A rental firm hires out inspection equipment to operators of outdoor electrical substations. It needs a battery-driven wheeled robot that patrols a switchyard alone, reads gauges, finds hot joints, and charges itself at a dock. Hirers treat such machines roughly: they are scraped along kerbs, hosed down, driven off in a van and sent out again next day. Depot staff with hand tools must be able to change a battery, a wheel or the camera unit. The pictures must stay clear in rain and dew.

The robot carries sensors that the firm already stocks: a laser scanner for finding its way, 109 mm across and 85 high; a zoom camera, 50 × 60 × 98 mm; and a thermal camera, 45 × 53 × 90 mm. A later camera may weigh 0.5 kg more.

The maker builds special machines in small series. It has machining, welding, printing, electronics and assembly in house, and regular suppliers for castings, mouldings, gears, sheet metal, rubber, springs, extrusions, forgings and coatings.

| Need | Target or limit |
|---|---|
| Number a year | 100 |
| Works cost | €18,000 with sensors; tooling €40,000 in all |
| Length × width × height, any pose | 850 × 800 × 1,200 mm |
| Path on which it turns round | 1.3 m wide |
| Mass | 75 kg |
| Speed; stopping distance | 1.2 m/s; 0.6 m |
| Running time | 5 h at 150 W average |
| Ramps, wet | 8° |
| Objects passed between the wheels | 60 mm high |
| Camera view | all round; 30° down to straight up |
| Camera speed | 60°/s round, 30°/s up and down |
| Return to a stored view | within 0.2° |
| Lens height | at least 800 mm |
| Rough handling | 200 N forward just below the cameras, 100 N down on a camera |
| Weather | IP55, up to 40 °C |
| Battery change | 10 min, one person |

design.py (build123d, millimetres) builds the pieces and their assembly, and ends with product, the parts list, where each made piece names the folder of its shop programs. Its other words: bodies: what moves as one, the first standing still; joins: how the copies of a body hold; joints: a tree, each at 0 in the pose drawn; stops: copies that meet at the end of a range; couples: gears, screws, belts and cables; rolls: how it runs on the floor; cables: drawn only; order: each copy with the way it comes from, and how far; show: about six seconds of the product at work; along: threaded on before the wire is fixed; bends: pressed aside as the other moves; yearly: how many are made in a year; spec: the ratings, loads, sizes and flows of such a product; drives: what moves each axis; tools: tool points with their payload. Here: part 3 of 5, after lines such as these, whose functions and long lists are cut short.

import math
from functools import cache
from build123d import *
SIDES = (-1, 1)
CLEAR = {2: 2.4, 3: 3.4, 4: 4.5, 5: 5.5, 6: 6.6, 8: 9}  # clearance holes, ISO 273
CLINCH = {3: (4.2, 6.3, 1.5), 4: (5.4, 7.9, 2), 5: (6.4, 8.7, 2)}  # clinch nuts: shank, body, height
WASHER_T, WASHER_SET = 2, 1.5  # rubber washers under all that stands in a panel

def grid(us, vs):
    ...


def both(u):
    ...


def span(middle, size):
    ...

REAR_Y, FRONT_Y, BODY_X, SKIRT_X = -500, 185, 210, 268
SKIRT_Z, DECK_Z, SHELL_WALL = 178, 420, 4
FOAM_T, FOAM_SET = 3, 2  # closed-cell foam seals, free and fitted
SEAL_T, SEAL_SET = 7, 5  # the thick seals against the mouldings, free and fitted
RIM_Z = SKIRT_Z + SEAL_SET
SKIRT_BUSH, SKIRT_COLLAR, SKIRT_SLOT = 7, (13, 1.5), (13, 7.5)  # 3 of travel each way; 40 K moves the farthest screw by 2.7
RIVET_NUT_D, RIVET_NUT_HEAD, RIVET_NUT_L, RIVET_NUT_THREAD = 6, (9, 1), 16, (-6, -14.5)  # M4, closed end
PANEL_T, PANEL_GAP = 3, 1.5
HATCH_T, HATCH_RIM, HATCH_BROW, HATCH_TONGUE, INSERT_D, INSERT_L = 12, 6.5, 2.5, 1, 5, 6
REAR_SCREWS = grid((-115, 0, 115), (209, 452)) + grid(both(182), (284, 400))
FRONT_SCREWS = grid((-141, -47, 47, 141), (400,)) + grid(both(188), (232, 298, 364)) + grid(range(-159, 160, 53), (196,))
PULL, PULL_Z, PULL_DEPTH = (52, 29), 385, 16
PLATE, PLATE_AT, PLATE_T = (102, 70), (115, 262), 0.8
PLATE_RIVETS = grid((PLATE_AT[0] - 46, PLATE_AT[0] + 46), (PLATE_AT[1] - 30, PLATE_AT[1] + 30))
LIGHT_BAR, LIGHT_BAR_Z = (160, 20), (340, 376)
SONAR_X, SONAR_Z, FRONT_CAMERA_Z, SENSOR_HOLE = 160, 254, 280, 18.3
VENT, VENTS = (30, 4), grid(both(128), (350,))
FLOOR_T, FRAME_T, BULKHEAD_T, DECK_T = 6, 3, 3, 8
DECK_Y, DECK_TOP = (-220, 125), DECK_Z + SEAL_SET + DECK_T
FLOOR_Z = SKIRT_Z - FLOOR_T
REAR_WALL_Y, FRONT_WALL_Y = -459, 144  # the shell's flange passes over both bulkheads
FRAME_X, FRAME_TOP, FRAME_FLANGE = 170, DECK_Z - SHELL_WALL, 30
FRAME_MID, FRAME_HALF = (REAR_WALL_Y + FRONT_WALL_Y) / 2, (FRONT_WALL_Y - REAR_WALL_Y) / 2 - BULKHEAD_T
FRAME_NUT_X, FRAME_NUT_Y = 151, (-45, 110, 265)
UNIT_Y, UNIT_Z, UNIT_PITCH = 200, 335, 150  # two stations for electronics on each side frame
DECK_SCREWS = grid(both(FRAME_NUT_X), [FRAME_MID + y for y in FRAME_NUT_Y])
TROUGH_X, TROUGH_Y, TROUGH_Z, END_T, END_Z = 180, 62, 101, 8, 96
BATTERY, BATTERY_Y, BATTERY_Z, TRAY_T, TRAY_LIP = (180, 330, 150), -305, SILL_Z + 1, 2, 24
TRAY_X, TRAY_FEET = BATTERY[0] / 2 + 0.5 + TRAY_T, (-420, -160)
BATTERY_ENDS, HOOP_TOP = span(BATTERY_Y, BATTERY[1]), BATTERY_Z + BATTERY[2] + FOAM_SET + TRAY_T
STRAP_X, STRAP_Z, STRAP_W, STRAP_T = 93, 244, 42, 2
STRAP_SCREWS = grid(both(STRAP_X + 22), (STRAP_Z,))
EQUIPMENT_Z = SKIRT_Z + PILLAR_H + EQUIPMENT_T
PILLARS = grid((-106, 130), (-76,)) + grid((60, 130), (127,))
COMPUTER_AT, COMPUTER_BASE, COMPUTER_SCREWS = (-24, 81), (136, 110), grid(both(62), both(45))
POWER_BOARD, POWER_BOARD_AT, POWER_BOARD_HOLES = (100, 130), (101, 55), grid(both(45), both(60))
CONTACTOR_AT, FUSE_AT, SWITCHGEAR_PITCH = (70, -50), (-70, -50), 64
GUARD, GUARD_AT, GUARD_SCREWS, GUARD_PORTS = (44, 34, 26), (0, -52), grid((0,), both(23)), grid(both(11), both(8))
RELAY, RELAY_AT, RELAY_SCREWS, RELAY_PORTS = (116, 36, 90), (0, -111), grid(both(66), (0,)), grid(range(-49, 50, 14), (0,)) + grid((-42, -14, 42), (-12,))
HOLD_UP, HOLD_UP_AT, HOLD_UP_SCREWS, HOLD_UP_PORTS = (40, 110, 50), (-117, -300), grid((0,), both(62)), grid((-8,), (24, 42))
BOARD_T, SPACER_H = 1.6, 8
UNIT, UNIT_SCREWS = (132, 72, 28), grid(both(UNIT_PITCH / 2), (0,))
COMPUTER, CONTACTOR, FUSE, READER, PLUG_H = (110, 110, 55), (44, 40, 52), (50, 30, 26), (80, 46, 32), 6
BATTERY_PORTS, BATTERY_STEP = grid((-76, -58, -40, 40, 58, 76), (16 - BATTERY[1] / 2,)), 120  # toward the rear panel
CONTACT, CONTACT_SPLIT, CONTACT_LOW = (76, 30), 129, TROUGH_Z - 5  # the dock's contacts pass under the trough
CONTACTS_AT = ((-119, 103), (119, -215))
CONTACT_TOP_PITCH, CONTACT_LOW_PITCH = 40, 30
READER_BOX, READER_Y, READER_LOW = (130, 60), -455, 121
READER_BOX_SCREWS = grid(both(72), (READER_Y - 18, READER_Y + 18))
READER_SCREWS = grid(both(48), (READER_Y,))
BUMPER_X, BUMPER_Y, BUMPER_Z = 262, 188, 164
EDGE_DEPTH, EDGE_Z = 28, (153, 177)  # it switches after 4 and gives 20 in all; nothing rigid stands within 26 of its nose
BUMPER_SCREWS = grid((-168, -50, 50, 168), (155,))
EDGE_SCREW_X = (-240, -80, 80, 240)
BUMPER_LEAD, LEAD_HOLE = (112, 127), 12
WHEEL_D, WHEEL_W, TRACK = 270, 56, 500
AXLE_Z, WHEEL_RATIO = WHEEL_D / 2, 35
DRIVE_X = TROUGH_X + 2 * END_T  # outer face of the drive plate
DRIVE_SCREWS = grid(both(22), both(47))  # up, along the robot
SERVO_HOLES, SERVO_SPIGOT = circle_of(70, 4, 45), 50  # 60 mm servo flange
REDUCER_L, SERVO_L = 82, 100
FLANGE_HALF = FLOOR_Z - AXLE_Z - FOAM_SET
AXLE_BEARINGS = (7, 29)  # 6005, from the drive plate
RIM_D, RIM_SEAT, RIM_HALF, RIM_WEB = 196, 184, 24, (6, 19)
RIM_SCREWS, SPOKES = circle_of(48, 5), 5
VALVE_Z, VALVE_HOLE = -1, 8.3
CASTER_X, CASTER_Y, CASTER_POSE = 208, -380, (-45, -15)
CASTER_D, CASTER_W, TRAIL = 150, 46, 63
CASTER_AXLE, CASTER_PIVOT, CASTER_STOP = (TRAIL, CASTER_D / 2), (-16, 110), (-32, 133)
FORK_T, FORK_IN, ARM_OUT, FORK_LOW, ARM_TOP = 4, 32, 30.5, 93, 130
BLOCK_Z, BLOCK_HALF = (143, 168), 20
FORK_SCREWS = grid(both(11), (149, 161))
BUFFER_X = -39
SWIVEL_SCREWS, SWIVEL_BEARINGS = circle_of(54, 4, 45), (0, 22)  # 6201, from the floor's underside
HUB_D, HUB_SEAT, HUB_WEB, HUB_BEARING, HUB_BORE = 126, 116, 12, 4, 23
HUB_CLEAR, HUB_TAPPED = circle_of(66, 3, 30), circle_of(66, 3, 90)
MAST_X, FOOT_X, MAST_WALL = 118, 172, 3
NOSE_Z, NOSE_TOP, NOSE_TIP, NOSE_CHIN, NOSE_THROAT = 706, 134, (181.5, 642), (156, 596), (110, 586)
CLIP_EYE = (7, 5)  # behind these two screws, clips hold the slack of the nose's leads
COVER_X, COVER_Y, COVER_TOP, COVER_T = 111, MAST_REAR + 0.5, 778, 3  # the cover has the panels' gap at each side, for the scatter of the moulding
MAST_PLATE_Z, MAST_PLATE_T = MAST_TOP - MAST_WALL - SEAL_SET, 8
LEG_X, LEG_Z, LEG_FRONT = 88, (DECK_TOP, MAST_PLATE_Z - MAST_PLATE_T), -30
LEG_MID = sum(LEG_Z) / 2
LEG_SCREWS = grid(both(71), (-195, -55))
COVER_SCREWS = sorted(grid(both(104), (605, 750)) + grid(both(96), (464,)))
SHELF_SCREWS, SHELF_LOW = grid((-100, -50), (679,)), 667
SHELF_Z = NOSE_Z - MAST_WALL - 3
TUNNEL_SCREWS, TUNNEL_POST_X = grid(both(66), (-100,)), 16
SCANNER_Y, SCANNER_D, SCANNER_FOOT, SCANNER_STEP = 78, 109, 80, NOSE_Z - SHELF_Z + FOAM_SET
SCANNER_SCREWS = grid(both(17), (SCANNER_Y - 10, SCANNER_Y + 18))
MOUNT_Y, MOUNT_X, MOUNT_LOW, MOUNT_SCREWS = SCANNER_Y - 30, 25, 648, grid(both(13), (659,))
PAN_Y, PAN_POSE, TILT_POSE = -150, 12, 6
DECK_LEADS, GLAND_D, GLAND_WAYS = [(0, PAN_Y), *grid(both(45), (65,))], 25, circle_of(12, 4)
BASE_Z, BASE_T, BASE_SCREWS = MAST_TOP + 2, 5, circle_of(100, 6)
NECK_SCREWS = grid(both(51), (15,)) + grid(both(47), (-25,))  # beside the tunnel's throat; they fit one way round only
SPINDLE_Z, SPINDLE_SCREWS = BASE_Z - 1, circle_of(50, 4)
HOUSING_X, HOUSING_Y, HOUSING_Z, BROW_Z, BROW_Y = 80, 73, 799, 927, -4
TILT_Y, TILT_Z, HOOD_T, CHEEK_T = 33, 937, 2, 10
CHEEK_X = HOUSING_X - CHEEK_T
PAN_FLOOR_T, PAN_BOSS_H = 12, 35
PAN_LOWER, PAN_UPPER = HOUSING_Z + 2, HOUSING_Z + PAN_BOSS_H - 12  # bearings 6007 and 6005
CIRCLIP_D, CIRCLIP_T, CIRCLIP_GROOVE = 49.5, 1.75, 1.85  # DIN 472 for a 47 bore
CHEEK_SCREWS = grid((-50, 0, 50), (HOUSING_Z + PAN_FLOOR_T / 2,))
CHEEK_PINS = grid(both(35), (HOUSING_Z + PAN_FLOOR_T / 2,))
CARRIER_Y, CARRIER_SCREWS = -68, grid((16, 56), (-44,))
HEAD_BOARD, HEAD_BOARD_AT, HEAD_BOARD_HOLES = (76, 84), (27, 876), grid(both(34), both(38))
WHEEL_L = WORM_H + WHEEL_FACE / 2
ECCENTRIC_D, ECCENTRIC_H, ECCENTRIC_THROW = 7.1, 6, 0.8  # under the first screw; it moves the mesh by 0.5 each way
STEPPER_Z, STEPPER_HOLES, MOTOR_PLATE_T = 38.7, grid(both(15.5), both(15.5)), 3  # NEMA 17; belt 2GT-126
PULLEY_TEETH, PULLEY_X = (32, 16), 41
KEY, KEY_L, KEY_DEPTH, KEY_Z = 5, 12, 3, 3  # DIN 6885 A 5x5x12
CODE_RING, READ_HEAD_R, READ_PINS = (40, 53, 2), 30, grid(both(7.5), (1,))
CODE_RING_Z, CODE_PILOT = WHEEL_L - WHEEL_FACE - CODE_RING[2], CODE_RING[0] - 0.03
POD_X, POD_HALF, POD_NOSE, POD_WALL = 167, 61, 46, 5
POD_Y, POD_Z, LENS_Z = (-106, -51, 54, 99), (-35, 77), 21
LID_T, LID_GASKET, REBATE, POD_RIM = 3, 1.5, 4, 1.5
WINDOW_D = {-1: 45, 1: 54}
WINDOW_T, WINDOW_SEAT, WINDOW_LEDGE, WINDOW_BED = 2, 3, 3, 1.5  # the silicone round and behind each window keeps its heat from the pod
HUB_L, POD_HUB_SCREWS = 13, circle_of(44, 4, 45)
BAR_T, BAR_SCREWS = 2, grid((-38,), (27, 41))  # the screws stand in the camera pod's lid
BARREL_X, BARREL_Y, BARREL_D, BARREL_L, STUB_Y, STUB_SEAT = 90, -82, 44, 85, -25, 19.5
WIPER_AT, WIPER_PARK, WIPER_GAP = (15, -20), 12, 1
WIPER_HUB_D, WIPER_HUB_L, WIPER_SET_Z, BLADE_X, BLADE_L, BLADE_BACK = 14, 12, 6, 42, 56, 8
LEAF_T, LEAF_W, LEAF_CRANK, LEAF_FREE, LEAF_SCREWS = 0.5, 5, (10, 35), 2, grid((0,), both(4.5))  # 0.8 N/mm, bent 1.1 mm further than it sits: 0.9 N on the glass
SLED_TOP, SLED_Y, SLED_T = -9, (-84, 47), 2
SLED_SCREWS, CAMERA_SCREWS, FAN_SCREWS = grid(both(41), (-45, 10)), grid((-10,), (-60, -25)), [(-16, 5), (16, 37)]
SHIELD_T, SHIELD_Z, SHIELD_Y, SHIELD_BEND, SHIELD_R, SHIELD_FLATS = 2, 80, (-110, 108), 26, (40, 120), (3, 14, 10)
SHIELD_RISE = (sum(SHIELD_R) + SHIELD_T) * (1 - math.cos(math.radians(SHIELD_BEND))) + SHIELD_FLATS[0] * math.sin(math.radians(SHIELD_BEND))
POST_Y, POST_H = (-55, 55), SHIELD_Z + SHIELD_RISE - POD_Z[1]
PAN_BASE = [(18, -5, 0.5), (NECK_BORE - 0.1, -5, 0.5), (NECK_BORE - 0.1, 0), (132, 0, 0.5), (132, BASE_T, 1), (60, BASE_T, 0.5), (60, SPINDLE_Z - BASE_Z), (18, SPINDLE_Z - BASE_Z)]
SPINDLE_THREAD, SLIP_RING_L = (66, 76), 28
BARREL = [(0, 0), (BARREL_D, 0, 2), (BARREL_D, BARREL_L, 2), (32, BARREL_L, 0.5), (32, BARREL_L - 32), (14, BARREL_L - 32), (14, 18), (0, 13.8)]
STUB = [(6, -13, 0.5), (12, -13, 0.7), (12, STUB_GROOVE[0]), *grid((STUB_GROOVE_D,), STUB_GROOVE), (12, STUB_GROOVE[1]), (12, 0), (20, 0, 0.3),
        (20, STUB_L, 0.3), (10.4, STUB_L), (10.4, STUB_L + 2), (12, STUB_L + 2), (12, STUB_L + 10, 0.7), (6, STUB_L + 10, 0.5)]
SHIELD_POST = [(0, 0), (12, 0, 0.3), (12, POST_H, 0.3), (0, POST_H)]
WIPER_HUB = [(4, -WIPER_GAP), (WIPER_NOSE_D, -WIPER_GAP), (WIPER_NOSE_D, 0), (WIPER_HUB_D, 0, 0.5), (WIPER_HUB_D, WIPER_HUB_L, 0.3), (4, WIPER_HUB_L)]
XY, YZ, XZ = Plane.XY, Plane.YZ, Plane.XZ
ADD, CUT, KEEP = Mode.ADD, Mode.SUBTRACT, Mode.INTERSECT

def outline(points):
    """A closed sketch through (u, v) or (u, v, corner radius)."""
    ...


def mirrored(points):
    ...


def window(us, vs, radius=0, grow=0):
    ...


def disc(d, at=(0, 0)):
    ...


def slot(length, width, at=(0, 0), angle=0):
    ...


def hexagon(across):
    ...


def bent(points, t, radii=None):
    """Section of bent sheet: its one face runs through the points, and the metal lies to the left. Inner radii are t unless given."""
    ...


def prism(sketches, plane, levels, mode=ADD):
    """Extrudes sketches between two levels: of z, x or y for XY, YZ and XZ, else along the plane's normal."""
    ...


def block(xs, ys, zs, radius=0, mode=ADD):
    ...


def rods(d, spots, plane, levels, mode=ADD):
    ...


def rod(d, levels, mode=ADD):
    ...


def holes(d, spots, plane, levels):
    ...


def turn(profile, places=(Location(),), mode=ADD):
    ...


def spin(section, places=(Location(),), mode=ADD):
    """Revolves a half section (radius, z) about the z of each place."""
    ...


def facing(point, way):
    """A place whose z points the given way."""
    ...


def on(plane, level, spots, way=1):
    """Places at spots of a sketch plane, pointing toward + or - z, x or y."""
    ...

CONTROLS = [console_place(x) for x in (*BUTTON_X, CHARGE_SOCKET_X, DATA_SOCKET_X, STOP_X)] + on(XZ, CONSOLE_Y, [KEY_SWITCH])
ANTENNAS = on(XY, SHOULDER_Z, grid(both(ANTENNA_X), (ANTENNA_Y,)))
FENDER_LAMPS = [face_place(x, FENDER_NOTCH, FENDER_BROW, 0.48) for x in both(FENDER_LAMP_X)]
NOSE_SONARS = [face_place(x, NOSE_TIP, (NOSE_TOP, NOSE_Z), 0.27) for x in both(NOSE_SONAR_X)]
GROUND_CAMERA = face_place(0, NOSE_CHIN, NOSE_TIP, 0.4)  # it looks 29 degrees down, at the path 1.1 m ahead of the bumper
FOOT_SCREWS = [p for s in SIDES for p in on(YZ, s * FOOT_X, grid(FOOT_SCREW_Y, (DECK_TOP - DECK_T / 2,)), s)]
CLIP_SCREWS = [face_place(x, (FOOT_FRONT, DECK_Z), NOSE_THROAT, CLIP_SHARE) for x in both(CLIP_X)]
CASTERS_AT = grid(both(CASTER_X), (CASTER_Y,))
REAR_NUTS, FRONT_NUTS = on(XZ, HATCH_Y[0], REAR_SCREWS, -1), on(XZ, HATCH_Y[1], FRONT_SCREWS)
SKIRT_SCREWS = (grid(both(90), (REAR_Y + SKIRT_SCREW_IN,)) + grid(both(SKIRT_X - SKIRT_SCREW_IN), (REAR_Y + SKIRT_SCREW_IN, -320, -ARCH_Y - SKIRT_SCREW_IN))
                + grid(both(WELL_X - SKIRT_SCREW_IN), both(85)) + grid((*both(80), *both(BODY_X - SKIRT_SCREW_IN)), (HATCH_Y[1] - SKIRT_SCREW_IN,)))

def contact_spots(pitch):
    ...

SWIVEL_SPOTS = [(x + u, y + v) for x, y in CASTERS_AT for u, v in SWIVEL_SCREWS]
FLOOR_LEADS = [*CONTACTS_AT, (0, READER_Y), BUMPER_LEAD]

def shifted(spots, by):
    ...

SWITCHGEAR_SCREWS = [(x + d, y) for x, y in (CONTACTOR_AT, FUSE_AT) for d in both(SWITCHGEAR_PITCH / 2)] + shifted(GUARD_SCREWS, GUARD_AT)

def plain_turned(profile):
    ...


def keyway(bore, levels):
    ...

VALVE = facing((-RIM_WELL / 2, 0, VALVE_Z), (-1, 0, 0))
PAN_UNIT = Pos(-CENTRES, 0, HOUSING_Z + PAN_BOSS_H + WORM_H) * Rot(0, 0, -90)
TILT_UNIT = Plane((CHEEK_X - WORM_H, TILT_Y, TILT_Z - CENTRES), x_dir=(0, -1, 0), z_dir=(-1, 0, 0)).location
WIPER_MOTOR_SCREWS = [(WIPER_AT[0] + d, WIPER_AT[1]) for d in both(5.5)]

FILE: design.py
def make_camera_sled():
    low, (front, rear) = POD_Z[0] + LID_T, SLED_Y
    with BuildPart() as part:
        prism(bent([(47, low + SLED_T), (32, low + SLED_T), (32, SLED_TOP), (-32, SLED_TOP), (-32, low + SLED_T), (-47, low + SLED_T)], SLED_T), XZ, (-58, 22))
        prism(bent([(rear, 43), (rear, SLED_TOP), (front, SLED_TOP), (front, low + 2)], SLED_T), YZ, both(25))
        holes(CLINCH[3][0], SLED_SCREWS, XY, (low, low + SLED_T))
        holes(CLEAR[3], CAMERA_SCREWS, XY, (SLED_TOP - SLED_T, SLED_TOP))
        holes(5, [WIPER_AT], XZ, (front, front + SLED_T))
        holes(2.2, WIPER_MOTOR_SCREWS, XZ, (front, front + SLED_T))
        holes(34, [(0, LENS_Z)], XZ, (rear, rear + SLED_T))
        holes(CLINCH[3][0], FAN_SCREWS, XZ, (rear, rear + SLED_T))
    return part.part


def make_sun_shield():
    """Flat over the housing and arched over each pod."""
    angle, (small, large), (rise, crown, tip) = math.radians(SHIELD_BEND), SHIELD_R, SHIELD_FLATS
    lead = large * math.tan(angle / 2)
    knee = POD_X - crown / 2 - lead
    end = (POD_X + crown / 2 + lead + (lead + tip) * math.cos(angle), SHIELD_Z + SHIELD_RISE - (lead + tip) * math.sin(angle))
    right = [(knee - SHIELD_RISE / math.tan(angle), SHIELD_Z), (knee, SHIELD_Z + SHIELD_RISE), (POD_X + crown / 2 + lead, SHIELD_Z + SHIELD_RISE), end]
    with BuildPart() as part:
        prism(bent([(-x, z) for x, z in right[::-1]] + right, SHIELD_T, (large, large, small, small, large, large)), XZ, SHIELD_Y)
        for s in SIDES:
            tip = Plane((s * end[0], 0, end[1]), x_dir=(0, 1, 0), z_dir=(s * math.sin(0.8 * angle), 0, math.cos(0.8 * angle)))
            prism(list((window(SHIELD_Y, (-2 * s, 30 * s), grow=1) - window(SHIELD_Y, (-0.4 * s, 70 * s), 30)).faces()), tip, both(8), CUT)
        holes(CLEAR[4], grid(both(POD_X), POST_Y), XY, (SHIELD_Z, SHIELD_Z + 25))
    return part.part


def make_shield_post():
    with BuildPart() as part:
        turn(SHIELD_POST)
        rod(4, (0, POST_H), CUT)
    return part.part


STUB_Z, BARREL_SET_Z = BARREL_L + BARREL_Y - STUB_Y, BARREL_L - 18


def make_barrel():
    """Holds the lamp or the microphone; its stub enters from +x."""
    with BuildPart() as part:
        turn(BARREL)
        holes(20.5, [(0, STUB_Z)], YZ, (STUB_SEAT, 23))
        holes(12, [(0, STUB_Z)], YZ, (0, 23))
        holes(4, [(0, BARREL_SET_Z)], YZ, (14, 23))
    return part.part


def make_barrel_stub():
    return plain_turned(STUB)


def make_wiper_hub():
    """z = 0 is the side toward the window."""
    with BuildPart() as part:
        turn(WIPER_HUB)
        holes(2, LEAF_SCREWS, XY, (0, WIPER_HUB_L))
        holes(3, [(0, WIPER_SET_Z)], YZ, (-8, 0))
    return part.part


def make_wiper_arm():
    """A cranked leaf spring along x from the hub; it presses the blade on the glass."""
    with BuildPart() as part:
        with BuildSketch() as arm:
            Circle(WIPER_HUB_D / 2)
            with Locations((BLADE_X / 2 + 1, 0)):
                SlotOverall(BLADE_X + LEAF_W + 2, LEAF_W)
            fillet([v for v in arm.vertices() if 3 < v.X < 10 and abs(v.Y) > 1], 2)
        extrude(amount=2 * WIPER_HUB_L)
        prism(bent([(-WIPER_HUB_D, WIPER_HUB_L), (LEAF_CRANK[0], WIPER_HUB_L), (LEAF_CRANK[1], BLADE_BACK), (2 * BLADE_X, BLADE_BACK)], LEAF_T, (4 * LEAF_T,) * 2), XZ, both(WIPER_HUB_D), KEEP)
        holes(CLEAR[2], LEAF_SCREWS + [(BLADE_X, 0)], XY, (0, 2 * WIPER_HUB_L))
    return part.part


# ---------------------------------------------------------------- standard parts


def socket_screw(d, length, head):
    """A screw with this head (diameter, z) and a hexagon socket."""
    top, tip = max(p[1] for p in head), min(0.12 * d, 0.6)
    with BuildPart() as part:
        turn([(0, -length), (d, -length, tip), *head, (0, top)])
        prism(hexagon(0.62 * d), XY, (top - 0.35 * d, top), CUT)
    return part.part


@cache
def cap_screw(d, length):  # ISO 4762
    head = {2: 3.8, 3: 5.5, 4: 7, 5: 8.5, 6: 10}[d]
    return socket_screw(d, length, [(d, 0), (head, 0), (head, d, 0.1 * d)])


@cache
def button_screw(d, length):  # ISO 7380
    head, high = {3: 5.7, 4: 7.6, 5: 9.5, 6: 10.5}[d], 0.55 * d
    return socket_screw(d, length, [(d, 0), (head, 0), (head, 0.15 * high), (0.9 * head, 0.4 * high), (0.7 * head, 0.75 * high), (0.45 * head, high)])


@cache
def sunk_screw(d, length):  # ISO 10642
    return socket_screw(d, length, [(d, -0.62 * d), (2.24 * d, 0)])


@cache
def set_screw(d, length):  # ISO 4026
    with BuildPart() as part:
        turn([(0, -length), (d, -length, 0.12 * d), (d, 0), (0, 0)])
        prism(hexagon(d / 2), XY, (-0.39 * length, 0), CUT)
    return part.part


def hex_bolt(d, length, across, high):  # ISO 4017
    with BuildPart() as part:
        prism(hexagon(across), XY, (0, high))
        turn([(0, -length), (d, -length, 0.6), (d, 0), (0, 0)])
    return part.part


@cache
def nut(d, across, high, collar=0):
    with BuildPart() as part:
        prism(hexagon(across), XY, (0, high))
        if collar:
            turn([(0, high), (0.94 * across, high), (0.8 * across, high + collar), (0, high + collar)])
        rod(d, (0, high + collar), CUT)
    return part.part


@cache
def ring(bore, outside, width):
    return plain_turned([(bore, 0), (outside, 0), (outside, width), (bore, width)])


@cache
def clinch_nut(d):
    shank, body, high = CLINCH[d]
    return plain_turned([(d, -0.9), (shank, -0.9), (shank, 0), (body, 0), (body, high), (d, high)])


def make_insert():
    return plain_turned([(4, -INSERT_L), (INSERT_D, -INSERT_L), (INSERT_D, 0), (4, 0)])


def make_rivet_nut():  # as set in the shell's wall
    (head, high), (start, end), bulge = RIVET_NUT_HEAD, RIVET_NUT_THREAD, -SHELL_WALL - 1.5
    return plain_turned([(0, -RIVET_NUT_L), (RIVET_NUT_D, -RIVET_NUT_L, 0.5), (RIVET_NUT_D, bulge), (head, bulge, 0.5), (head, -SHELL_WALL), (RIVET_NUT_D, -SHELL_WALL), (RIVET_NUT_D, 0),
                         (head, 0), (head, high), (4.6, high), (4.6, start), (4, start), (4, end), (0, end)])


def make_skirt_bush():  # its length sets the rim seal's squeeze
    (collar, high), length = SKIRT_COLLAR, FLOOR_T + SEAL_SET - RIVET_NUT_HEAD[1]
    return plain_turned([(4.3, -length), (SKIRT_BUSH, -length, 0.3), (SKIRT_BUSH, 0), (collar, 0), (collar, high), (4.3, high)])


def make_eccentric():
    with BuildPart() as part:
        prism(Pos(ECCENTRIC_THROW, 0) * hexagon(10), XY, (0, ECCENTRIC_H))
        rods(ECCENTRIC_D, [(ECCENTRIC_THROW, 0)], XY, (-2.5, 0))
        rod(5.1, (-2.5, ECCENTRIC_H), CUT)
    return part.part


def make_lead_clip():
    with BuildPart() as part:
        block((-5, CLIP_EYE[0] + 4), both(5), (0, 9), 2)
        rod(4, (0, 9), CUT)
        holes(4, [CLIP_EYE], XZ, both(5))
    return part.part


def grommet(length, bore):
    return plain_turned([(bore, -length), (LEAD_HOLE + 0.4, -length, 0.6), (LEAD_HOLE + 0.4, 0), (LEAD_HOLE + 4, 0), (LEAD_HOLE + 4, 1.5, 0.6), (bore, 1.5)])

def make_gland():
    with BuildPart() as part:
        turn([(0, -DECK_T), (GLAND_D, -DECK_T, 0.8), (GLAND_D, 0), (32, 0), (32, 20, 2), (0, 20)])
        prism(hexagon(34), XY, (0, 8))
        holes(4.2, GLAND_WAYS, XY, (-DECK_T, 20))
    return part.part


def make_vent_membrane():
    with BuildPart() as part:
        prism(slot(VENT[0] + 10, VENT[1] + 10), XY, (0, 0.3))
    return part.part


def make_desiccant():
    with BuildPart() as part:
        block(both(22), both(10), (0, 12), 4)
    return part.part


def foam_pad(length, width):
    with BuildPart() as part:
        block(span(0, length), span(0, width), (0, FOAM_T))
    return part.part


def inner_ring(bore, outside, width):
    land = bore + 0.32 * (outside - bore)
    return plain_turned([(bore, 0, 0.3), (land, 0), (land, width), (bore, width, 0.3)])


def outer_ring(bore, outside, width):
    land, lip = bore + 0.32 * (outside - bore) + 0.2, outside - 0.32 * (outside - bore)
    return plain_turned([(land, 0.3), (lip, 0.3), (lip, 0), (outside, 0, 0.3), (outside, width, 0.3), (lip, width), (lip, width - 0.3), (land, width - 0.3)])


def lip_seal(shaft, outside):
    """DIN 3760, 7 wide; its lip is drawn into the shaft, and its jacket into the bore."""
    return plain_turned([(outside - 3, 0), (outside + 0.2, 0), (outside + 0.2, 7), (shaft + 2, 7), (shaft - 0.5, 2), (shaft + 2, 1), (shaft + 4, 5), (outside - 3, 5)])


def lock_nut(high):  # M25x1.5, slotted for a hook spanner or a 45 mm socket
    with BuildPart() as part:
        turn([(25, 0), (32, 0), (38, 1.7), (38, high), (25, high)])
        with PolarLocations(19, 4):
            Box(4, 5, 3 * high, mode=CUT)
    return part.part


def make_circlip():
    with BuildPart() as part:
        rod(CIRCLIP_D, (0, CIRCLIP_T))
        rod(CIRCLIP_D - 8.8, (0, CIRCLIP_T), CUT)
        block(both(5), (0, CIRCLIP_D), (0, CIRCLIP_T), mode=CUT)
        holes(2.5, grid(both(7.5), (20.9,)), XY, (0, CIRCLIP_T))
    return part.part


def make_key():
    with BuildPart() as part:
        prism(slot(KEY_L, KEY, angle=90), YZ, (12.5 - KEY_DEPTH, 12.5 - KEY_DEPTH + KEY))
    return part.part


def hex_spacer(d, across, length, stud):
    with BuildPart() as part:
        prism(hexagon(across), XY, (0, length))
        rod(d, (-stud, 0))
        rod(d, (length - min(length - 1.5, 9), length), CUT)
    return part.part


def dowel(d, length):  # ISO 2338
    return plain_turned([(0, 0), (d, 0, 0.1 * d), (d, length, 0.1 * d), (0, length)])


def make_rivet():
    grip = PANEL_T + PLATE_T
    return plain_turned([(0, -grip - 1.8), (3.6, -grip - 1.2), (5.25, -grip), (3, -grip), (3, 0), (5.25, 0), (3.6, 1.2), (0, 1.8)])


# ---------------------------------------------------------------- bought units

REDUCER_END = -END_T - REDUCER_L


def make_reducer():
    with BuildPart() as part:
        for levels in ((-END_T - 14, -END_T), (REDUCER_END, REDUCER_END + 22)):
            block(both(30), both(30), levels, 5)
        rod(60, (REDUCER_END, -END_T))
        rod(SERVO_SPIGOT - 0.04, (-END_T, 3 - END_T))
        turn([(0, 0), (14.2, 0), (14.2, -29), (42, -29), (42, -51), (25, -51), (25, REDUCER_END + 4.9), (20, REDUCER_END + 4.9), (20, REDUCER_END + 3.5), (SERVO_SPIGOT, REDUCER_END + 3.5), (SERVO_SPIGOT, REDUCER_END), (0, REDUCER_END)], mode=CUT)
        holes(5, SERVO_HOLES, XY, (-END_T - 12, -END_T))
        holes(5, SERVO_HOLES, XY, (REDUCER_END, REDUCER_END + 12))
    return part.part


def make_reducer_output():
    with BuildPart() as part:
        turn([(0, -50), (41, -50), (41, -29.1), (14, -29.1), (14, 27, 0.5), (0, 27)])
        block((4, 9), span(0, KEY), (0, 25))
    return part.part


def make_reducer_input():
    with BuildPart() as part:
        turn([(0, -50.5), (24.8, -50.5), (24.8, REDUCER_END + 5), (14, REDUCER_END + 5, 0.5), (14, REDUCER_END + 31), (0, REDUCER_END + 31)])
        keyway(14, (REDUCER_END + 5, REDUCER_END + 31))
    return part.part


def make_servo_motor():
    with BuildPart() as part:
        block(both(30), both(30), (-8, 0), 5)
        turn([(0, 3), (SERVO_SPIGOT - 0.04, 3), (SERVO_SPIGOT - 0.04, 0), (60, 0), (60, -58), (58, -58), (58, -60), (60, -60), (60, -82), (56, -82), (56, -SERVO_L, 2), (0, -SERVO_L)])
        block((-34.5, -20), both(12), (-82, -58), 2)
        turn([(0, 3), (14.2, 3), (14.2, -11), (35, -11), (35, -56), (14.2, -56), (14.2, -94), (0, -94)], mode=CUT)
        holes(CLEAR[5], SERVO_HOLES, XY, (-8, 0))
    return part.part


def make_servo_rotor():
    with BuildPart() as part:
        turn([(0, 30), (14, 30, 0.5), (14, -11.1), (34, -11.1), (34, -55.9), (14, -55.9), (14, -93), (0, -93)])
        block((4, 9), span(0, KEY), (8, 28))
    return part.part


def make_tyre():
    r, w = WHEEL_D / 2, WHEEL_W / 2
    half = [(RIM_SEAT / 2 - 0.3, 20), (RIM_D / 2 + 0.5, 20), (RIM_D / 2 + 2, w - 2), (114, w + 0.5, 30), (r - 2.5, w - 3, 8), (r, 13), (r - 3, 12.5), (r - 3, 10), (r, 9.5), (r, 1.5), (r - 3, 1)]
    air = [(RIM_SEAT / 2 - 1, 13), (RIM_D / 2 + 2, 14), (112, 22, 8), (r - 10, 14, 8)]
    with BuildPart() as part:
        for section, mode in ((half, ADD), (air, CUT)):
            spin(outline(section + [(p[0], -p[1], *p[2:]) for p in section[::-1]]), mode=mode)
        with Locations(*[(0, 0, s * 22.5) for s in SIDES]):
            with PolarLocations(r, 45):
                Box(13, 3.5, 15, mode=CUT)
    return part.part


def make_valve():
    return plain_turned([(0, 0.8), (11, 0.8), (11, 0), (VALVE_HOLE + 0.6, 0), (VALVE_HOLE + 0.6, -9), (7.6, -12), (7.6, -26), (0, -26)])


def make_hub_cap():
    return plain_turned([(0, 1.5), (30, 1.5), (34, 0), (30.4, 0), (30.4, -7, 0.6), (27, -7), (27, -0.5), (0, -0.5)])


def make_caster_tyre():
    r, w = CASTER_D / 2, CASTER_W / 2
    half = [(HUB_SEAT / 2, 18), (HUB_D / 2, 18), (HUB_D / 2, w - 0.5), (r - 1, w, 5), (r, 5)]
    with BuildPart() as part:
        spin(outline(half + [(p[0], -p[1], *p[2:]) for p in half[::-1]]))
    return part.part


def make_buffer():
    """380 N/mm: pressed in 1 mm, it bears the standing load."""
    high = ARM_TOP - FORK_LOW - 2 * FORK_T + 1
    return plain_turned([(0, -13), (6, -13), (6, 0), (22, 0), (22, high, 2), (0, high)])


def make_pivot_bush():
    return plain_turned([(10.02, -FORK_T), (12.02, -FORK_T, 0.3), (12.02, 0), (16, 0), (16, 1), (10.02, 1)])


def make_stop_pin():  # ISO 8752, as it sits in its hole
    with BuildPart() as part:
        turn([(3.6, 0), (6.04, 0, 0.5), (6.04, 70, 0.5), (3.6, 70)])
        block(both(0.3), (-4, 0), (0, 70), mode=CUT)
    return part.part


def make_stepper():
    with BuildPart() as part:
        prism(outline(mirrored([(17, -21), (21, -17), (21, 17), (17, 21)])), XY, (-40, 0))
        block(both(19), both(19), (-60, -40), 4)
        rod(22, (0, 2))
        turn([(0, 2), (5.2, 2), (5.2, -7), (23, -7), (23, -33), (5.2, -33), (5.2, -56), (0, -56)], mode=CUT)
        holes(3, STEPPER_HOLES, XY, (-4.5, 0))
    return part.part


def make_stepper_rotor():
    with BuildPart() as part:
        turn([(0, 23), (5, 23, 0.3), (5, -7.1), (22, -7.1), (22, -32.9), (5, -32.9), (5, -55), (0, -55)])
        block((2, 3), both(3), (6, 23), mode=CUT)
    return part.part


def pulley_d(teeth):
    return 2 * teeth / math.pi - 0.5


def pulley(teeth, bore, flange, hub):  # 2GT
    with BuildPart() as part:
        turn([(bore, 0), (flange, 0), (flange, 1), (pulley_d(teeth), 1), (pulley_d(teeth), 8), (flange, 8), (flange, 9), (hub, 9), (hub, 15), (bore, 15)])
        holes(3, [(0, 12)], YZ, (0, hub))
    return part.part


def make_belt():
    big, small = (pulley_d(teeth) / 2 for teeth in PULLEY_TEETH)
    lean = (big - small) / STEPPER_Z
    side = math.sqrt(1 - lean * lean)
    with BuildPart() as part:
        for out, mode in ((1, ADD), (0, CUT)):
            flanks = outline(mirrored([((big + out) * side, (big + out) * lean), ((small + out) * side, STEPPER_Z + (small + out) * lean)]))
            prism(flanks + disc(2 * (big + out)) + disc(2 * (small + out), (0, STEPPER_Z)), XY, (1.5, 7.5), mode)
    return part.part


def make_slip_ring():
    return plain_turned([(0, 0), (22, 0), (22, SLIP_RING_L), (8.2, SLIP_RING_L), (8.2, 25), (14.2, 25), (14.2, 4), (0, 4)])


def make_slip_ring_rotor():
    return plain_turned([(0, 4.1), (14, 4.1), (14, 24.9), (8, 24.9), (8, 37), (0, 37)])


def make_angle_sensor():  # it stands on two dowels, and its nose reads the code ring across 0.5
    with BuildPart() as part:
        prism(outline([(-4, -9.5, 1), (4, -9.5, 1), (4, -3), (16, -3, 1), (16, 5, 1), (-11, 5, 3), (-11, -3, 1), (-4, -3)]), XY, (0, 4))
        block(both(4), (-9.5, -4), (4, CODE_RING_Z - 0.5), 1)
        rod(3.2, (0, 4), CUT)
        holes(3.05, READ_PINS, XY, (0, 4))
    return part.part


def pane(s):
    return disc_of(WINDOW_D[s] - 2 * WINDOW_BED, WINDOW_T)


def window_bed(s):
    seat, edge, ledge, low = WINDOW_D[s], WINDOW_D[s] - 2 * WINDOW_BED, WINDOW_D[s] - 2 * WINDOW_LEDGE, WINDOW_T - WINDOW_SEAT
    return plain_turned([(ledge, low), (seat, low), (seat, WINDOW_T), (edge, WINDOW_T), (edge, 0), (ledge, 0)])


def make_zoom_camera():
    with BuildPart() as part:
        block(both(25), (-90, -2), (SLED_TOP, SLED_TOP + 60))
        rods(46, [(0, LENS_Z)], XZ, (-100, -90))
        holes(3, CAMERA_SCREWS, XY, (SLED_TOP, SLED_TOP + 6))
    return part.part


def make_thermal_camera():
    with BuildPart() as part:
        block(both(22.5), (-68, -10), span(LENS_Z, 45))
        block(both(17), (-66, -18), (SLED_TOP, LENS_Z))
        rods(42, [(0, LENS_Z)], XZ, (-100, -68))
        holes(3, CAMERA_SCREWS, XY, (SLED_TOP, SLED_TOP + 6))
    return part.part


def make_fan():
    with BuildPart() as part:
        block(both(20), both(20), (0, 10), 3)
        rod(37, (0, 10), CUT)
        rod(18, (0, 9))
        with PolarLocations(13.5, 5):
            Box(11, 5, 7, align=(Align.CENTER, Align.CENTER, Align.MIN))
        holes(CLEAR[3], grid(both(16), both(16)), XY, (0, 10))
    return part.part


def make_wiper_motor():
    with BuildPart() as part:
        turn([(0, -44), (15.6, -44), (15.6, 0, 0.6), (4.1, 0), (4.1, -12), (0, -12)])
        holes(2, grid(both(5.5), (0,)), XY, (-4, 0))
    return part.part


def make_wiper_shaft():
    with BuildPart() as part:
        turn([(0, -11.9), (4, -11.9), (4, 35, 0.3), (0, 35)])
        block((-3, -1.5), both(3), (26, 35), mode=CUT)
    return part.part


def make_wiper_blade():
    with BuildPart() as part:
        prism(slot(BLADE_L, 2.4, (BLADE_X, 0)), XY, (2, 5))
        prism(slot(BLADE_L - 1, 1.2, (BLADE_X, 0)), XY, (-WIPER_GAP - 0.5, 2))
    return part.part


def make_blade_carrier():
    with BuildPart() as part:
        prism(slot(BLADE_L + 4, 7, (BLADE_X, 0)), XY, (3, 6.5))
        prism(slot(12, 9, (BLADE_X, 0)), XY, (3, BLADE_BACK))
        prism(slot(BLADE_L, 2.4, (BLADE_X, 0)), XY, (3, 5), CUT)
        holes(2, [(BLADE_X, 0)], XY, (5, BLADE_BACK))
    return part.part


INSERT_GROOVE = [(31.9, 4), (29.6, 4), (29.6, 6), (31.9, 6)]  # for its O-ring


def make_lamp():
    return plain_turned([(0, 0), (31.9, 0, 0.5), *INSERT_GROOVE, (31.9, 31), (25, 31), (12, 20), (12, 19), (16, 19), (16, 17), (0, 17)])


def make_lamp_lens():  # its foot lies behind the reflector
    return plain_turned([(0, 17), (16, 17), (16, 19), (11.9, 19), (11.9, 20), (17, 27), (10, 30), (0, 31)])


def make_microphone():
    with BuildPart() as part:
        spin(outline([(0, 0), (15.95, 0), *[(d / 2, z) for d, z in INSERT_GROOVE], (15.95, 32), (19, 32), (19, 48, 15), (0, 48)]))
    return part.part


def make_scanner():
    with BuildPart() as part:
        turn([(0, 0), (SCANNER_FOOT, 0), (SCANNER_FOOT, SCANNER_STEP), (SCANNER_D, SCANNER_STEP, 1), (SCANNER_D, 22), (100, 22), (100, 68), (SCANNER_D, 68), (SCANNER_D, 85, 3), (0, 85)])
        holes(4, shifted(SCANNER_SCREWS, (0, -SCANNER_Y)), XY, (0, 9))
    return part.part


def make_scanner_window():
    return plain_turned([(100, 22), (SCANNER_D - 1, 22), (SCANNER_D - 1, 68), (100, 68)])


def panel_device(d, behind, head):
    """A threaded barrel that stands in a panel, with this head (diameter, z) on the panel's face."""
    return plain_turned([(0, -behind), (d, -behind, 0.5), (d, 0), *head, (0, head[-1][1])])


def make_push_button():
    return panel_device(22, 24, [(25, 0), (25, 1), (23, 2), (18, 2), (18, 1.6)])


def make_charge_socket():
    return panel_device(22, 24, [(33, 0), (33, 5), (27, 6), (27, 11), (14, 12), (14, 16), (17, 16), (17, 24, 1)])


def make_data_socket():
    """With its cap, and the cap's lanyard."""
    with BuildPart() as part:
        add(panel_device(22, 24, [(27, 0), (27, 3), (29, 3), (29, 12, 1), (7, 12), (7, 17)]))
        with Locations(Location((-6, 0, 15), (90, 0, 0))):
            Torus(13, 0.7, major_angle=205, align=None)
    return part.part


def make_stop_switch():
    return panel_device(22, 44, [(31, 0), (31, 20, 1)])


def make_stop_mushroom():
    return plain_turned([(0, 20), (32, 20), (34, 33), (43, 34), (43, 37), (36, 40), (0, 41)])


def make_key_switch():
    with BuildPart() as part:
        add(panel_device(22, 22, [(26, 0), (24, 5)]))
        block(both(1), both(9), (5, 22))
    return part.part


def make_sonar():
    return panel_device(18, 26, [(24, 0), (24, 2), (22, 3), (16, 3), (16, 2.5)])


def make_small_camera():
    return panel_device(18, 26, [(32, 0), (30, 9), (18, 12), (14, 10)])


def make_front_camera():
    return panel_device(18, 26, [(34, 0), (34, 1), (30, 2.5), (15, 2.5), (15, 1), (16.5, 1), (16.5, 0)])


def make_front_lens():  # its foot lies behind the bezel
    return plain_turned([(0, 0), (16.5, 0), (16.5, 1), (15, 1), (15, 2.5), (8, 3), (0, 3)])


def make_fender_lamp():
    with BuildPart() as part:
        block(both(20), both(23), (0, 3), 3)
        rod(12, (-14, 0))
    return part.part


def make_light_bar():
    with BuildPart() as part:
        prism(slot(LIGHT_BAR[0] - 0.6, LIGHT_BAR[1] - 0.6), XY, (0, PANEL_T + 0.5))
        prism(slot(LIGHT_BAR[0] + 6, LIGHT_BAR[1] + 6), XY, (-10, 0))
    return part.part


def make_antenna_foot():
    with BuildPart() as part:
        prism(hexagon(24), XY, (0, 7))
        rod(16, (-20, 0))
    return part.part


def make_antenna_spring():
    coils = [(d, 30 + 4 * k + dz) for k in range(21) for d, dz in ((19, 0), (22, 1.3), (22, 2.7))]
    return plain_turned([(0, 7), (20, 7), (20, 29), *coils, (19, 114), (25, 115), (25, 142, 1), (0, 142)])


def make_antenna():
    return plain_turned([(0, 142), (22, 142), (22, 426), (25, 426), (25, 451, 1.5), (0, 451)])


def make_safety_edge():
    nose, (low, top) = BUMPER_Y + EDGE_DEPTH, EDGE_Z
    with BuildPart() as part:
        prism(outline([(BUMPER_Y, low), (nose, low, 9), (nose, top, 9), (BUMPER_Y, top)]), YZ, both(BUMPER_X))
        holes(4, grid(EDGE_SCREW_X, (BUMPER_Z - 6,)), XZ, (BUMPER_Y, BUMPER_Y + 7))
        rods(6, [(BUMPER_LEAD[0], BUMPER_Z - 6)], XZ, (BUMPER_Y - 6, BUMPER_Y + 4))
    return part.part


def make_battery():
    """Its sockets lie in a step, and its handle in a recess, of the end toward the hatch."""
    rear = -BATTERY[1] / 2
    with BuildPart() as part:
        block(span(0, BATTERY[0]), span(0, BATTERY[1]), (0, BATTERY[2]))
        chamfer(part.edges(), 3)
        block(span(0, BATTERY[0]), (rear, rear + 32), (BATTERY_STEP, BATTERY[2]), mode=CUT)
        prism(window(both(58), (52, 106), 8), XZ, (rear, rear + 38), CUT)
        rods(14, [(rear + 7, 79)], YZ, both(58))
        sockets(BATTERY_PORTS, BATTERY_STEP)
    return part.part


def sockets(spots, level):
    """Round sockets with their keyed plugs."""
    if spots:
        rods(10, spots, XY, (level, level + PLUG_H))


def flanged_unit(size, flange, spots, ports, fins=0):
    """An electronic unit in its case, on a flange with screw holes."""
    with BuildPart() as part:
        block(span(0, flange[0]), span(0, flange[1]), (0, 2), 2)
        block(span(0, size[0]), span(0, size[1]), (0, size[2]), 3)
        for k in range(fins):
            block(span((k - (fins - 1) / 2) * 9, 5), (-size[1] / 2 + 24, size[1] / 2), (size[2] - 7, size[2]), mode=CUT)
        sockets(ports, size[2])
        holes(CLEAR[4], spots, XY, (0, 2))
    return part.part


def frame_unit(spots):
    """A unit on a side frame; its screws and sockets are reached through the nearer panel."""
    return flanged_unit(UNIT, (UNIT_PITCH + 12, UNIT[1]), UNIT_SCREWS, spots)


def switchgear(size, ports):
    return flanged_unit(size, (SWITCHGEAR_PITCH + 12, size[1]), grid(both(SWITCHGEAR_PITCH / 2), (0,)), ports)


# ---------------------------------------------------------------- where every copy stands; of two sides, the one at -x comes first

HOME = [Location()]
FLIP = Rot(180, 0, 0)
DRIVES = [Plane((s * DRIVE_X, 0, AXLE_Z), x_dir=(0, 0, -1), z_dir=(s, 0, 0)).location for s in SIDES]
CASTERS = [Pos(x, y, 0) * Rot(0, 0, angle) for (x, y), angle in zip(CASTERS_AT, CASTER_POSE)]
SWIVELS = [Pos(x, y, FLOOR_Z) for x, y in CASTERS_AT]
FRAMES = [Pos(0, FRAME_MID, 0) * Rot(0, 0, angle) for angle in (180, 0)]
STATIONS = [p for s in SIDES for p in on(YZ, s * (FRAME_X - FRAME_T), [(FRAME_MID + y, UNIT_Z) for y in both(UNIT_Y)], -s)]
MAST_HEAD = Pos(0, PAN_Y, 0)
HEAD = MAST_HEAD * Rot(0, 0, PAN_POSE)
TILT = HEAD * Pos(0, TILT_Y, TILT_Z) * Rot(-TILT_POSE, 0, 0)
UNITS = [HEAD * PAN_UNIT, HEAD * TILT_UNIT]
PODS = [TILT * Pos(s * POD_X, 0, 0) for s in SIDES]


def within(frames, places):
    return [frame * place for frame in frames for place in places]


def up(*levels):
    return [Pos(0, 0, z) for z in levels]


def raised(places):
    """On top of their rubber washers."""
    return within(places, up(WASHER_SET))


def per_side(frames, places):
    """places(s) in the frame of each side."""
    return [frame * place for frame, s in zip(frames, SIDES) for place in places(s)]


def either_face(plane, level, spots):
    return [p for s in SIDES for p in on(plane, s * level, spots, s)]


def across(x, way, y=0, z=0):
    """A place on the tilt frame's x, with its own x toward the lenses."""
    return Plane((x, y, z), x_dir=(0, -1, 0), z_dir=(way, 0, 0)).location


def along_worm(x, z=0):
    return on(YZ, x, [(0, z)])


RIMS = within(DRIVES, up(TRACK / 2 - DRIVE_X))
CASTER_WHEELS = within(CASTERS, on(XZ, 0, [CASTER_AXLE]))
HUB_HALVES = within(CASTER_WHEELS, [Location(), FLIP])
SPINDLE_AT = MAST_HEAD * Pos(0, 0, SPINDLE_Z)
WHEELS = [MAST_HEAD * Pos(0, 0, HOUSING_Z + PAN_BOSS_H), TILT * across(CHEEK_X, -1)]
POD_HUBS = [TILT * across(s * (POD_X - POD_HALF - HUB_L), s) for s in SIDES]
CAPS = within([HEAD], either_face(YZ, HOUSING_X, [(TILT_Y, TILT_Z)]))
BARRELS = per_side(PODS, lambda s: [Plane((s * BARREL_X, BARREL_Y + BARREL_L, LENS_Z), x_dir=(-s, 0, 0), z_dir=(0, -1, 0)).location])
STUBS = per_side(PODS, lambda s: on(YZ, s * POD_HALF, [(STUB_Y, LENS_Z)], s))
WIPER_AXIS = PODS[1] * facing((WIPER_AT[0], SLED_Y[0] + SLED_T, WIPER_AT[1]), (0, -1, 0))
WIPER = WIPER_AXIS * Pos(0, 0, SLED_Y[0] + SLED_T - POD_Y[0] + WIPER_GAP) * Rot(0, 0, 180 - WIPER_PARK)
BAR_SEATS = per_side(PODS, lambda s: on(XY, POD_Z[1], [(s * x, y) for x, y in BAR_SCREWS]))
FRONT_SONARS = on(XZ, FRONT_Y, grid(both(SONAR_X), (SONAR_Z,)))
FRONT_CAMERA = on(XZ, FRONT_Y, [(0, FRONT_CAMERA_Z)])
SKIRT_SEATS = on(XY, FLOOR_Z, SKIRT_SCREWS, -1)
PANES = within(PODS, on(XZ, POD_Y[0] + WINDOW_T, [(0, LENS_Z)], -1))
BOARD_SEATS = on(XY, EQUIPMENT_Z, shifted(POWER_BOARD_HOLES, POWER_BOARD_AT)), within([HEAD], on(XZ, CARRIER_Y + 2, shifted(HEAD_BOARD_HOLES, HEAD_BOARD_AT)))

PLACES = {
    **dict.fromkeys(("Floor", "Trough", "Rear bulkhead", "Front bulkhead", "Deck plate", "Deck gasket", "Equipment plate", "Bumper bar", "Safety edge", "Rim seal", "Reader box", "Body shell", "Mast shell",
                     "Rear panel", "Front panel", "Rear gasket", "Front gasket", "Rating plate", "Mast cover", "Name plate", "Scanner tunnel", "Mouth gasket", "Window gasket", "Scanner shelf", "Scanner mount", "Mast top",
                     "Battery tray", "Battery hoop", "Battery strap", "Rear hatch frame", "Front hatch frame"), HOME),
    # chassis
    "Side frame": FRAMES,
    "Roof bar": [Pos(0, FRAME_MID + y, 0) for y in FRAME_NUT_Y[::2]],
    "Frame nut": on(XY, FRAME_TOP - FRAME_T, DECK_SCREWS, -1),
    "Deck spacer": on(XY, FRAME_TOP, DECK_SCREWS),
    "Deck screw": on(XY, DECK_TOP, DECK_SCREWS),
    "Rear panel nut": REAR_NUTS,
    "Front panel nut": FRONT_NUTS,
    "Rear panel spacer": on(XZ, REAR_Y + PANEL_T, REAR_SCREWS),
    "Front panel spacer": on(XZ, FRONT_Y - PANEL_T, FRONT_SCREWS, -1),
    "Rear panel screw": on(XZ, REAR_Y, REAR_SCREWS, -1),
    "Front panel screw": on(XZ, FRONT_Y, FRONT_SCREWS),
    "Skirt nut": on(XY, RIM_Z, SKIRT_SCREWS, -1),
    "Skirt bush": SKIRT_SEATS,
    "Skirt screw": within(SKIRT_SEATS, up(SKIRT_COLLAR[1])),
    "Panel pull": [Pos(0, REAR_Y + PANEL_T, PULL_Z)],
    "Plate rivet": on(XZ, REAR_Y - PLATE_T, PLATE_RIVETS, -1),
    "Bumper screw": on(XY, FLOOR_Z - FRAME_T, BUMPER_SCREWS, -1),
    "Edge screw": on(XZ, BUMPER_Y - FRAME_T, grid(EDGE_SCREW_X, (BUMPER_Z - 6,)), -1),
    "Floor grommet": on(XY, SKIRT_Z, FLOOR_LEADS[:3]),
    "Bumper grommet": on(XY, FLOOR_Z, [BUMPER_LEAD], -1),
    "Drain valve": on(XY, TROUGH_Z, [(0, 0)], -1),
    **dict.fromkeys(("Contact block", "Contact gasket", "Contact shoe"), on(XY, 0, CONTACTS_AT)),
    "Contact block screw": on(XY, SKIRT_Z, contact_spots(CONTACT_TOP_PITCH)),
    "Contact shoe screw": on(XY, CONTACT_LOW, contact_spots(CONTACT_LOW_PITCH), -1),
    "Tag reader": on(XY, FLOOR_Z, [(0, READER_Y)], -1),
    "Reader screw": on(XY, FLOOR_Z - 2, READER_SCREWS, -1),
    "Reader box screw": on(XY, FLOOR_Z - 4, READER_BOX_SCREWS, -1),
    # supply and electronics
    "Tray foot": [Pos(0, y, 0) for y in TRAY_FEET],
    "Battery": [Pos(0, BATTERY_Y, BATTERY_Z)],
    "Battery pad": on(XY, HOOP_TOP - TRAY_T, [(0, BATTERY_Y)], -1) + on(XZ, BATTERY_ENDS[0] - FOAM_SET, [(0, STRAP_Z)]),
    "Strap screw": on(XZ, REAR_WALL_Y - STRAP_T, STRAP_SCREWS, -1),
    "Strap nut": on(XZ, REAR_WALL_Y + BULKHEAD_T, STRAP_SCREWS),
    "Pillar": on(XY, SKIRT_Z, PILLARS),
    "Pillar screw": on(XY, EQUIPMENT_Z, PILLARS),
    "Computer": on(XY, SKIRT_Z, [COMPUTER_AT]),
    "Computer screw": on(XY, SKIRT_Z + 2, shifted(COMPUTER_SCREWS, COMPUTER_AT)),
    "Hold-up module": on(XY, SKIRT_Z, [HOLD_UP_AT]),
    "Hold-up screw": on(XY, SKIRT_Z + 2, shifted(HOLD_UP_SCREWS, HOLD_UP_AT)),
    "Contactor": on(XY, EQUIPMENT_Z, [CONTACTOR_AT]),
    "Safety relay": on(XY, SKIRT_Z, [RELAY_AT]),
    "Relay screw": on(XY, SKIRT_Z + 2, shifted(RELAY_SCREWS, RELAY_AT)),
    "Main fuse": on(XY, EQUIPMENT_Z, [FUSE_AT]),
    "Charge guard": on(XY, EQUIPMENT_Z, [GUARD_AT]),
    "Equipment screw": on(XY, EQUIPMENT_Z + 2, SWITCHGEAR_SCREWS),
    "Power board": on(XY, EQUIPMENT_Z + SPACER_H, [POWER_BOARD_AT]),
    "Board spacer": BOARD_SEATS[0],
    "Board standoff": within(BOARD_SEATS[1], up(-2)),
    "Board screw": within(BOARD_SEATS[0] + BOARD_SEATS[1], up(SPACER_H + BOARD_T)),
    "Radio": STATIONS[:1],
    "Motion controller": STATIONS[2:3],
    "Servo driver": STATIONS[1::2],
    "Unit nut": within(STATIONS, on(XY, -FRAME_T, UNIT_SCREWS, -1)),
    "Unit screw": within(STATIONS, on(XY, 2, UNIT_SCREWS)),
    # controls and sensors of the body
    "Control washer": CONTROLS,
    "Push button": raised(CONTROLS[:3]),
    "Charge socket": raised(CONTROLS[3:4]),
    "Data socket": raised(CONTROLS[4:5]),
    **dict.fromkeys(("Stop switch", "Stop mushroom"), raised(CONTROLS[5:6])),
    "Key switch": raised(CONTROLS[6:]),
    "Control nut": [p * Pos(0, 0, -SHELL_WALL - 0.35 * (k == 4)) * FLIP for k, p in enumerate(CONTROLS)],
    **dict.fromkeys(("Antenna foot", "Antenna spring", "Antenna"), raised(ANTENNAS)),
    "Antenna washer": ANTENNAS,
    "Antenna nut": within(ANTENNAS, [Pos(0, 0, -SHELL_WALL) * FLIP]),
    "Fender lamp": raised(FENDER_LAMPS),
    "Fender washer": FENDER_LAMPS,
    "Lamp nut": within(FENDER_LAMPS, [Pos(0, 0, -SHELL_WALL) * FLIP]),
    "Light bar": on(XZ, FRONT_Y - PANEL_T, grid((0,), LIGHT_BAR_Z)),
    "Vent membrane": on(XZ, FRONT_Y - PANEL_T, VENTS, -1),
    "Sonar": raised(FRONT_SONARS + NOSE_SONARS),
    "Small camera": raised([GROUND_CAMERA]),
    **dict.fromkeys(("Front camera", "Front lens"), raised(FRONT_CAMERA)),
    "Sensor washer": FRONT_SONARS + FRONT_CAMERA + NOSE_SONARS + [GROUND_CAMERA],
    "Sensor nut": within(FRONT_SONARS + FRONT_CAMERA, [Pos(0, 0, -PANEL_T) * FLIP]) + within(NOSE_SONARS + [GROUND_CAMERA], [Pos(0, 0, -MAST_WALL) * FLIP]),
    # mast
    "Mast leg": [Pos(0, 0, LEG_MID) * Rot(0, angle, 0) for angle in (180, 0)],
    "Leg nut": on(XY, LEG_Z[1] - FRAME_T, LEG_SCREWS, -1),
    "Leg screw": on(XY, DECK_TOP + FRAME_T, LEG_SCREWS),
    "Mast top screw": on(XY, MAST_PLATE_Z, LEG_SCREWS),
    "Cover nut": on(XZ, COVER_Y + COVER_T + FRAME_T, COVER_SCREWS),
    "Cover screw": on(XZ, COVER_Y, COVER_SCREWS, -1),
    "Shelf nut": [p for s in SIDES for p in on(YZ, s * (LEG_X - 2 * FRAME_T), SHELF_SCREWS, -s)],
    "Shelf screw": either_face(YZ, LEG_X, SHELF_SCREWS),
    "Tunnel nut": on(XY, SHELF_Z - FRAME_T, TUNNEL_SCREWS, -1),
    "Tunnel screw": on(XY, NOSE_Z, TUNNEL_SCREWS),
    "Gland": on(XY, DECK_TOP, DECK_LEADS),
    "Foot screw": FOOT_SCREWS,
    "Clip screw": CLIP_SCREWS,
    "Lead clip": [p * Pos(0, 0, -MAST_WALL) * FLIP * Rot(0, 0, angle) for p, angle in zip(CLIP_SCREWS, (180, 0))],
    **dict.fromkeys(("Scanner", "Scanner window"), on(XY, SHELF_Z, [(0, SCANNER_Y)])),
    "Scanner gasket": on(XY, NOSE_Z, [(0, SCANNER_Y)]),
    "Scanner screw": on(XY, SHELF_Z - FRAME_T, SCANNER_SCREWS, -1),
    "Mount nut": on(XZ, MOUNT_Y + FRAME_T, MOUNT_SCREWS),

    "Mount screw": on(XZ, MOUNT_Y - FRAME_T, MOUNT_SCREWS, -1),
    # drive wheels
    **dict.fromkeys(("Trough end", "Drive plate", "Axle housing", "Axle", "Reducer", "Reducer output", "Reducer input"), DRIVES),
    **dict.fromkeys(("Servo motor", "Servo rotor"), within(DRIVES, up(REDUCER_END))),
    **dict.fromkeys(("Axle bearing inner", "Axle bearing outer"), within(DRIVES, up(*AXLE_BEARINGS))),
    "Drive seal": within(DRIVES, on(YZ, -FLANGE_HALF, [(0, -END_T / 2)], -1)),
    "Axle spacer": within(DRIVES, up(AXLE_BEARINGS[0] + 12)),
    "Axle seal": within(DRIVES, up(AXLE_BEARINGS[1] + 13)),
    "Axle nut": within(DRIVES, [Pos(0, 0, AXLE_BEARINGS[0]) * FLIP]),
    "Housing screw": within(DRIVES, on(XY, 8, SERVO_HOLES)),
    "Servo screw": within(DRIVES, on(XY, REDUCER_END - 8, SERVO_HOLES, -1)),
    "Drive screw": within(DRIVES, on(XY, 0, DRIVE_SCREWS)),
    **dict.fromkeys(("Rim", "Tyre"), RIMS),
    "Valve": within(RIMS, [VALVE]),
    "Rim screw": within(RIMS, on(XY, RIM_WEB[1] - 5, RIM_SCREWS)),
    "Hub cap": within(RIMS, up(RIM_WEB[1])),
    # casters
    **dict.fromkeys(("Swivel housing", "Kingpin"), SWIVELS),
    "Swivel screw": on(XY, FLOOR_Z, SWIVEL_SPOTS, -1),
    **dict.fromkeys(("Swivel bearing inner", "Swivel bearing outer"), within(SWIVELS, up(*SWIVEL_BEARINGS))),
    "Kingpin collar": within(SWIVELS, up(BLOCK_Z[1] - FLOOR_Z)),
    "Kingpin spacer": within(SWIVELS, up(SWIVEL_BEARINGS[0] + 10)),
    "Kingpin nut": within(SWIVELS, up(SWIVEL_BEARINGS[1] + 10)),
    **dict.fromkeys(("Swivel block", "Caster fork", "Caster arm"), CASTERS),
    "Fork screw": within(CASTERS, either_face(XZ, FORK_IN + FORK_T, FORK_SCREWS)),
    "Pivot pin": within(CASTERS, on(XZ, 0, [CASTER_PIVOT])),
    "Pivot bush": within(CASTERS, either_face(XZ, ARM_OUT, [CASTER_PIVOT])),
    "Pivot screw": within(CASTERS, either_face(XZ, FORK_IN + FORK_T, [CASTER_PIVOT])),
    "Stop pin": within(CASTERS, on(XZ, -35, [CASTER_STOP])),
    "Buffer": within(CASTERS, on(XY, FORK_LOW + FORK_T, [(BUFFER_X, 0)])),
    "Buffer nut": within(CASTERS, on(XY, FORK_LOW, [(BUFFER_X, 0)], -1)),
    **dict.fromkeys(("Caster spindle", "Caster tyre"), CASTER_WHEELS),
    **dict.fromkeys(("Caster hub", "Caster spacer"), HUB_HALVES),
    **dict.fromkeys(("Caster bearing inner", "Caster bearing outer"), within(HUB_HALVES, up(HUB_BEARING))),
    "Hub screw": within(HUB_HALVES, on(XY, HUB_WEB - 4, HUB_CLEAR)),
    "Hub pilot": CASTER_WHEELS,
    "Caster sleeve": within(CASTER_WHEELS, up(-HUB_BEARING)),
    "Spindle washer": within(HUB_HALVES, up(ARM_OUT)),
    "Spindle bolt": within(HUB_HALVES, up(ARM_OUT + 1.6)),
    # pan
    "Pan base": [MAST_HEAD * Pos(0, 0, BASE_Z)],
    "Neck": [MAST_HEAD * Pos(0, 0, MAST_PLATE_Z)],
    "Neck gasket": [MAST_HEAD * Pos(0, 0, MAST_PLATE_Z)],
    "Neck screw": within([MAST_HEAD], on(XY, LEG_Z[1], NECK_SCREWS, -1)),
    "Base screw": within([MAST_HEAD], on(XY, BASE_Z + BASE_T, BASE_SCREWS)),
    **dict.fromkeys(("Pan spindle", "Slip ring", "Slip ring rotor"), [SPINDLE_AT]),
    "Slip ring cushion": [SPINDLE_AT * Pos(0, 0, SLIP_RING_L + 0.6)],
    "Spindle screw": within([MAST_HEAD], on(XY, BASE_Z + PAN_BASE[0][1], SPINDLE_SCREWS, -1)),
    "Spindle nut": within(WHEELS[:1], up(WHEEL_L)),
    **dict.fromkeys(("Pan floor", "Plain cheek", "Drive cheek", "Pan hood", "Pan cover", "Ridge bar", "Board carrier"), [HEAD]),
    "Circlip": [HEAD * Pos(0, 0, PAN_UPPER - CIRCLIP_GROOVE)],
    "Pan seal": [HEAD * Pos(0, 0, PAN_LOWER - 1) * FLIP],
    **dict.fromkeys(("Pan bearing inner", "Pan bearing outer"), within([HEAD], up(PAN_LOWER))),
    **dict.fromkeys(("Head bearing inner", "Head bearing outer"), within([HEAD], up(PAN_UPPER) + either_face(YZ, CHEEK_X, [(TILT_Y, TILT_Z)]))),
    "Cheek screw": within([HEAD], either_face(YZ, HOUSING_X, CHEEK_SCREWS)),
    "Cheek pin": within([HEAD], either_face(YZ, CHEEK_X - 7, CHEEK_PINS)),
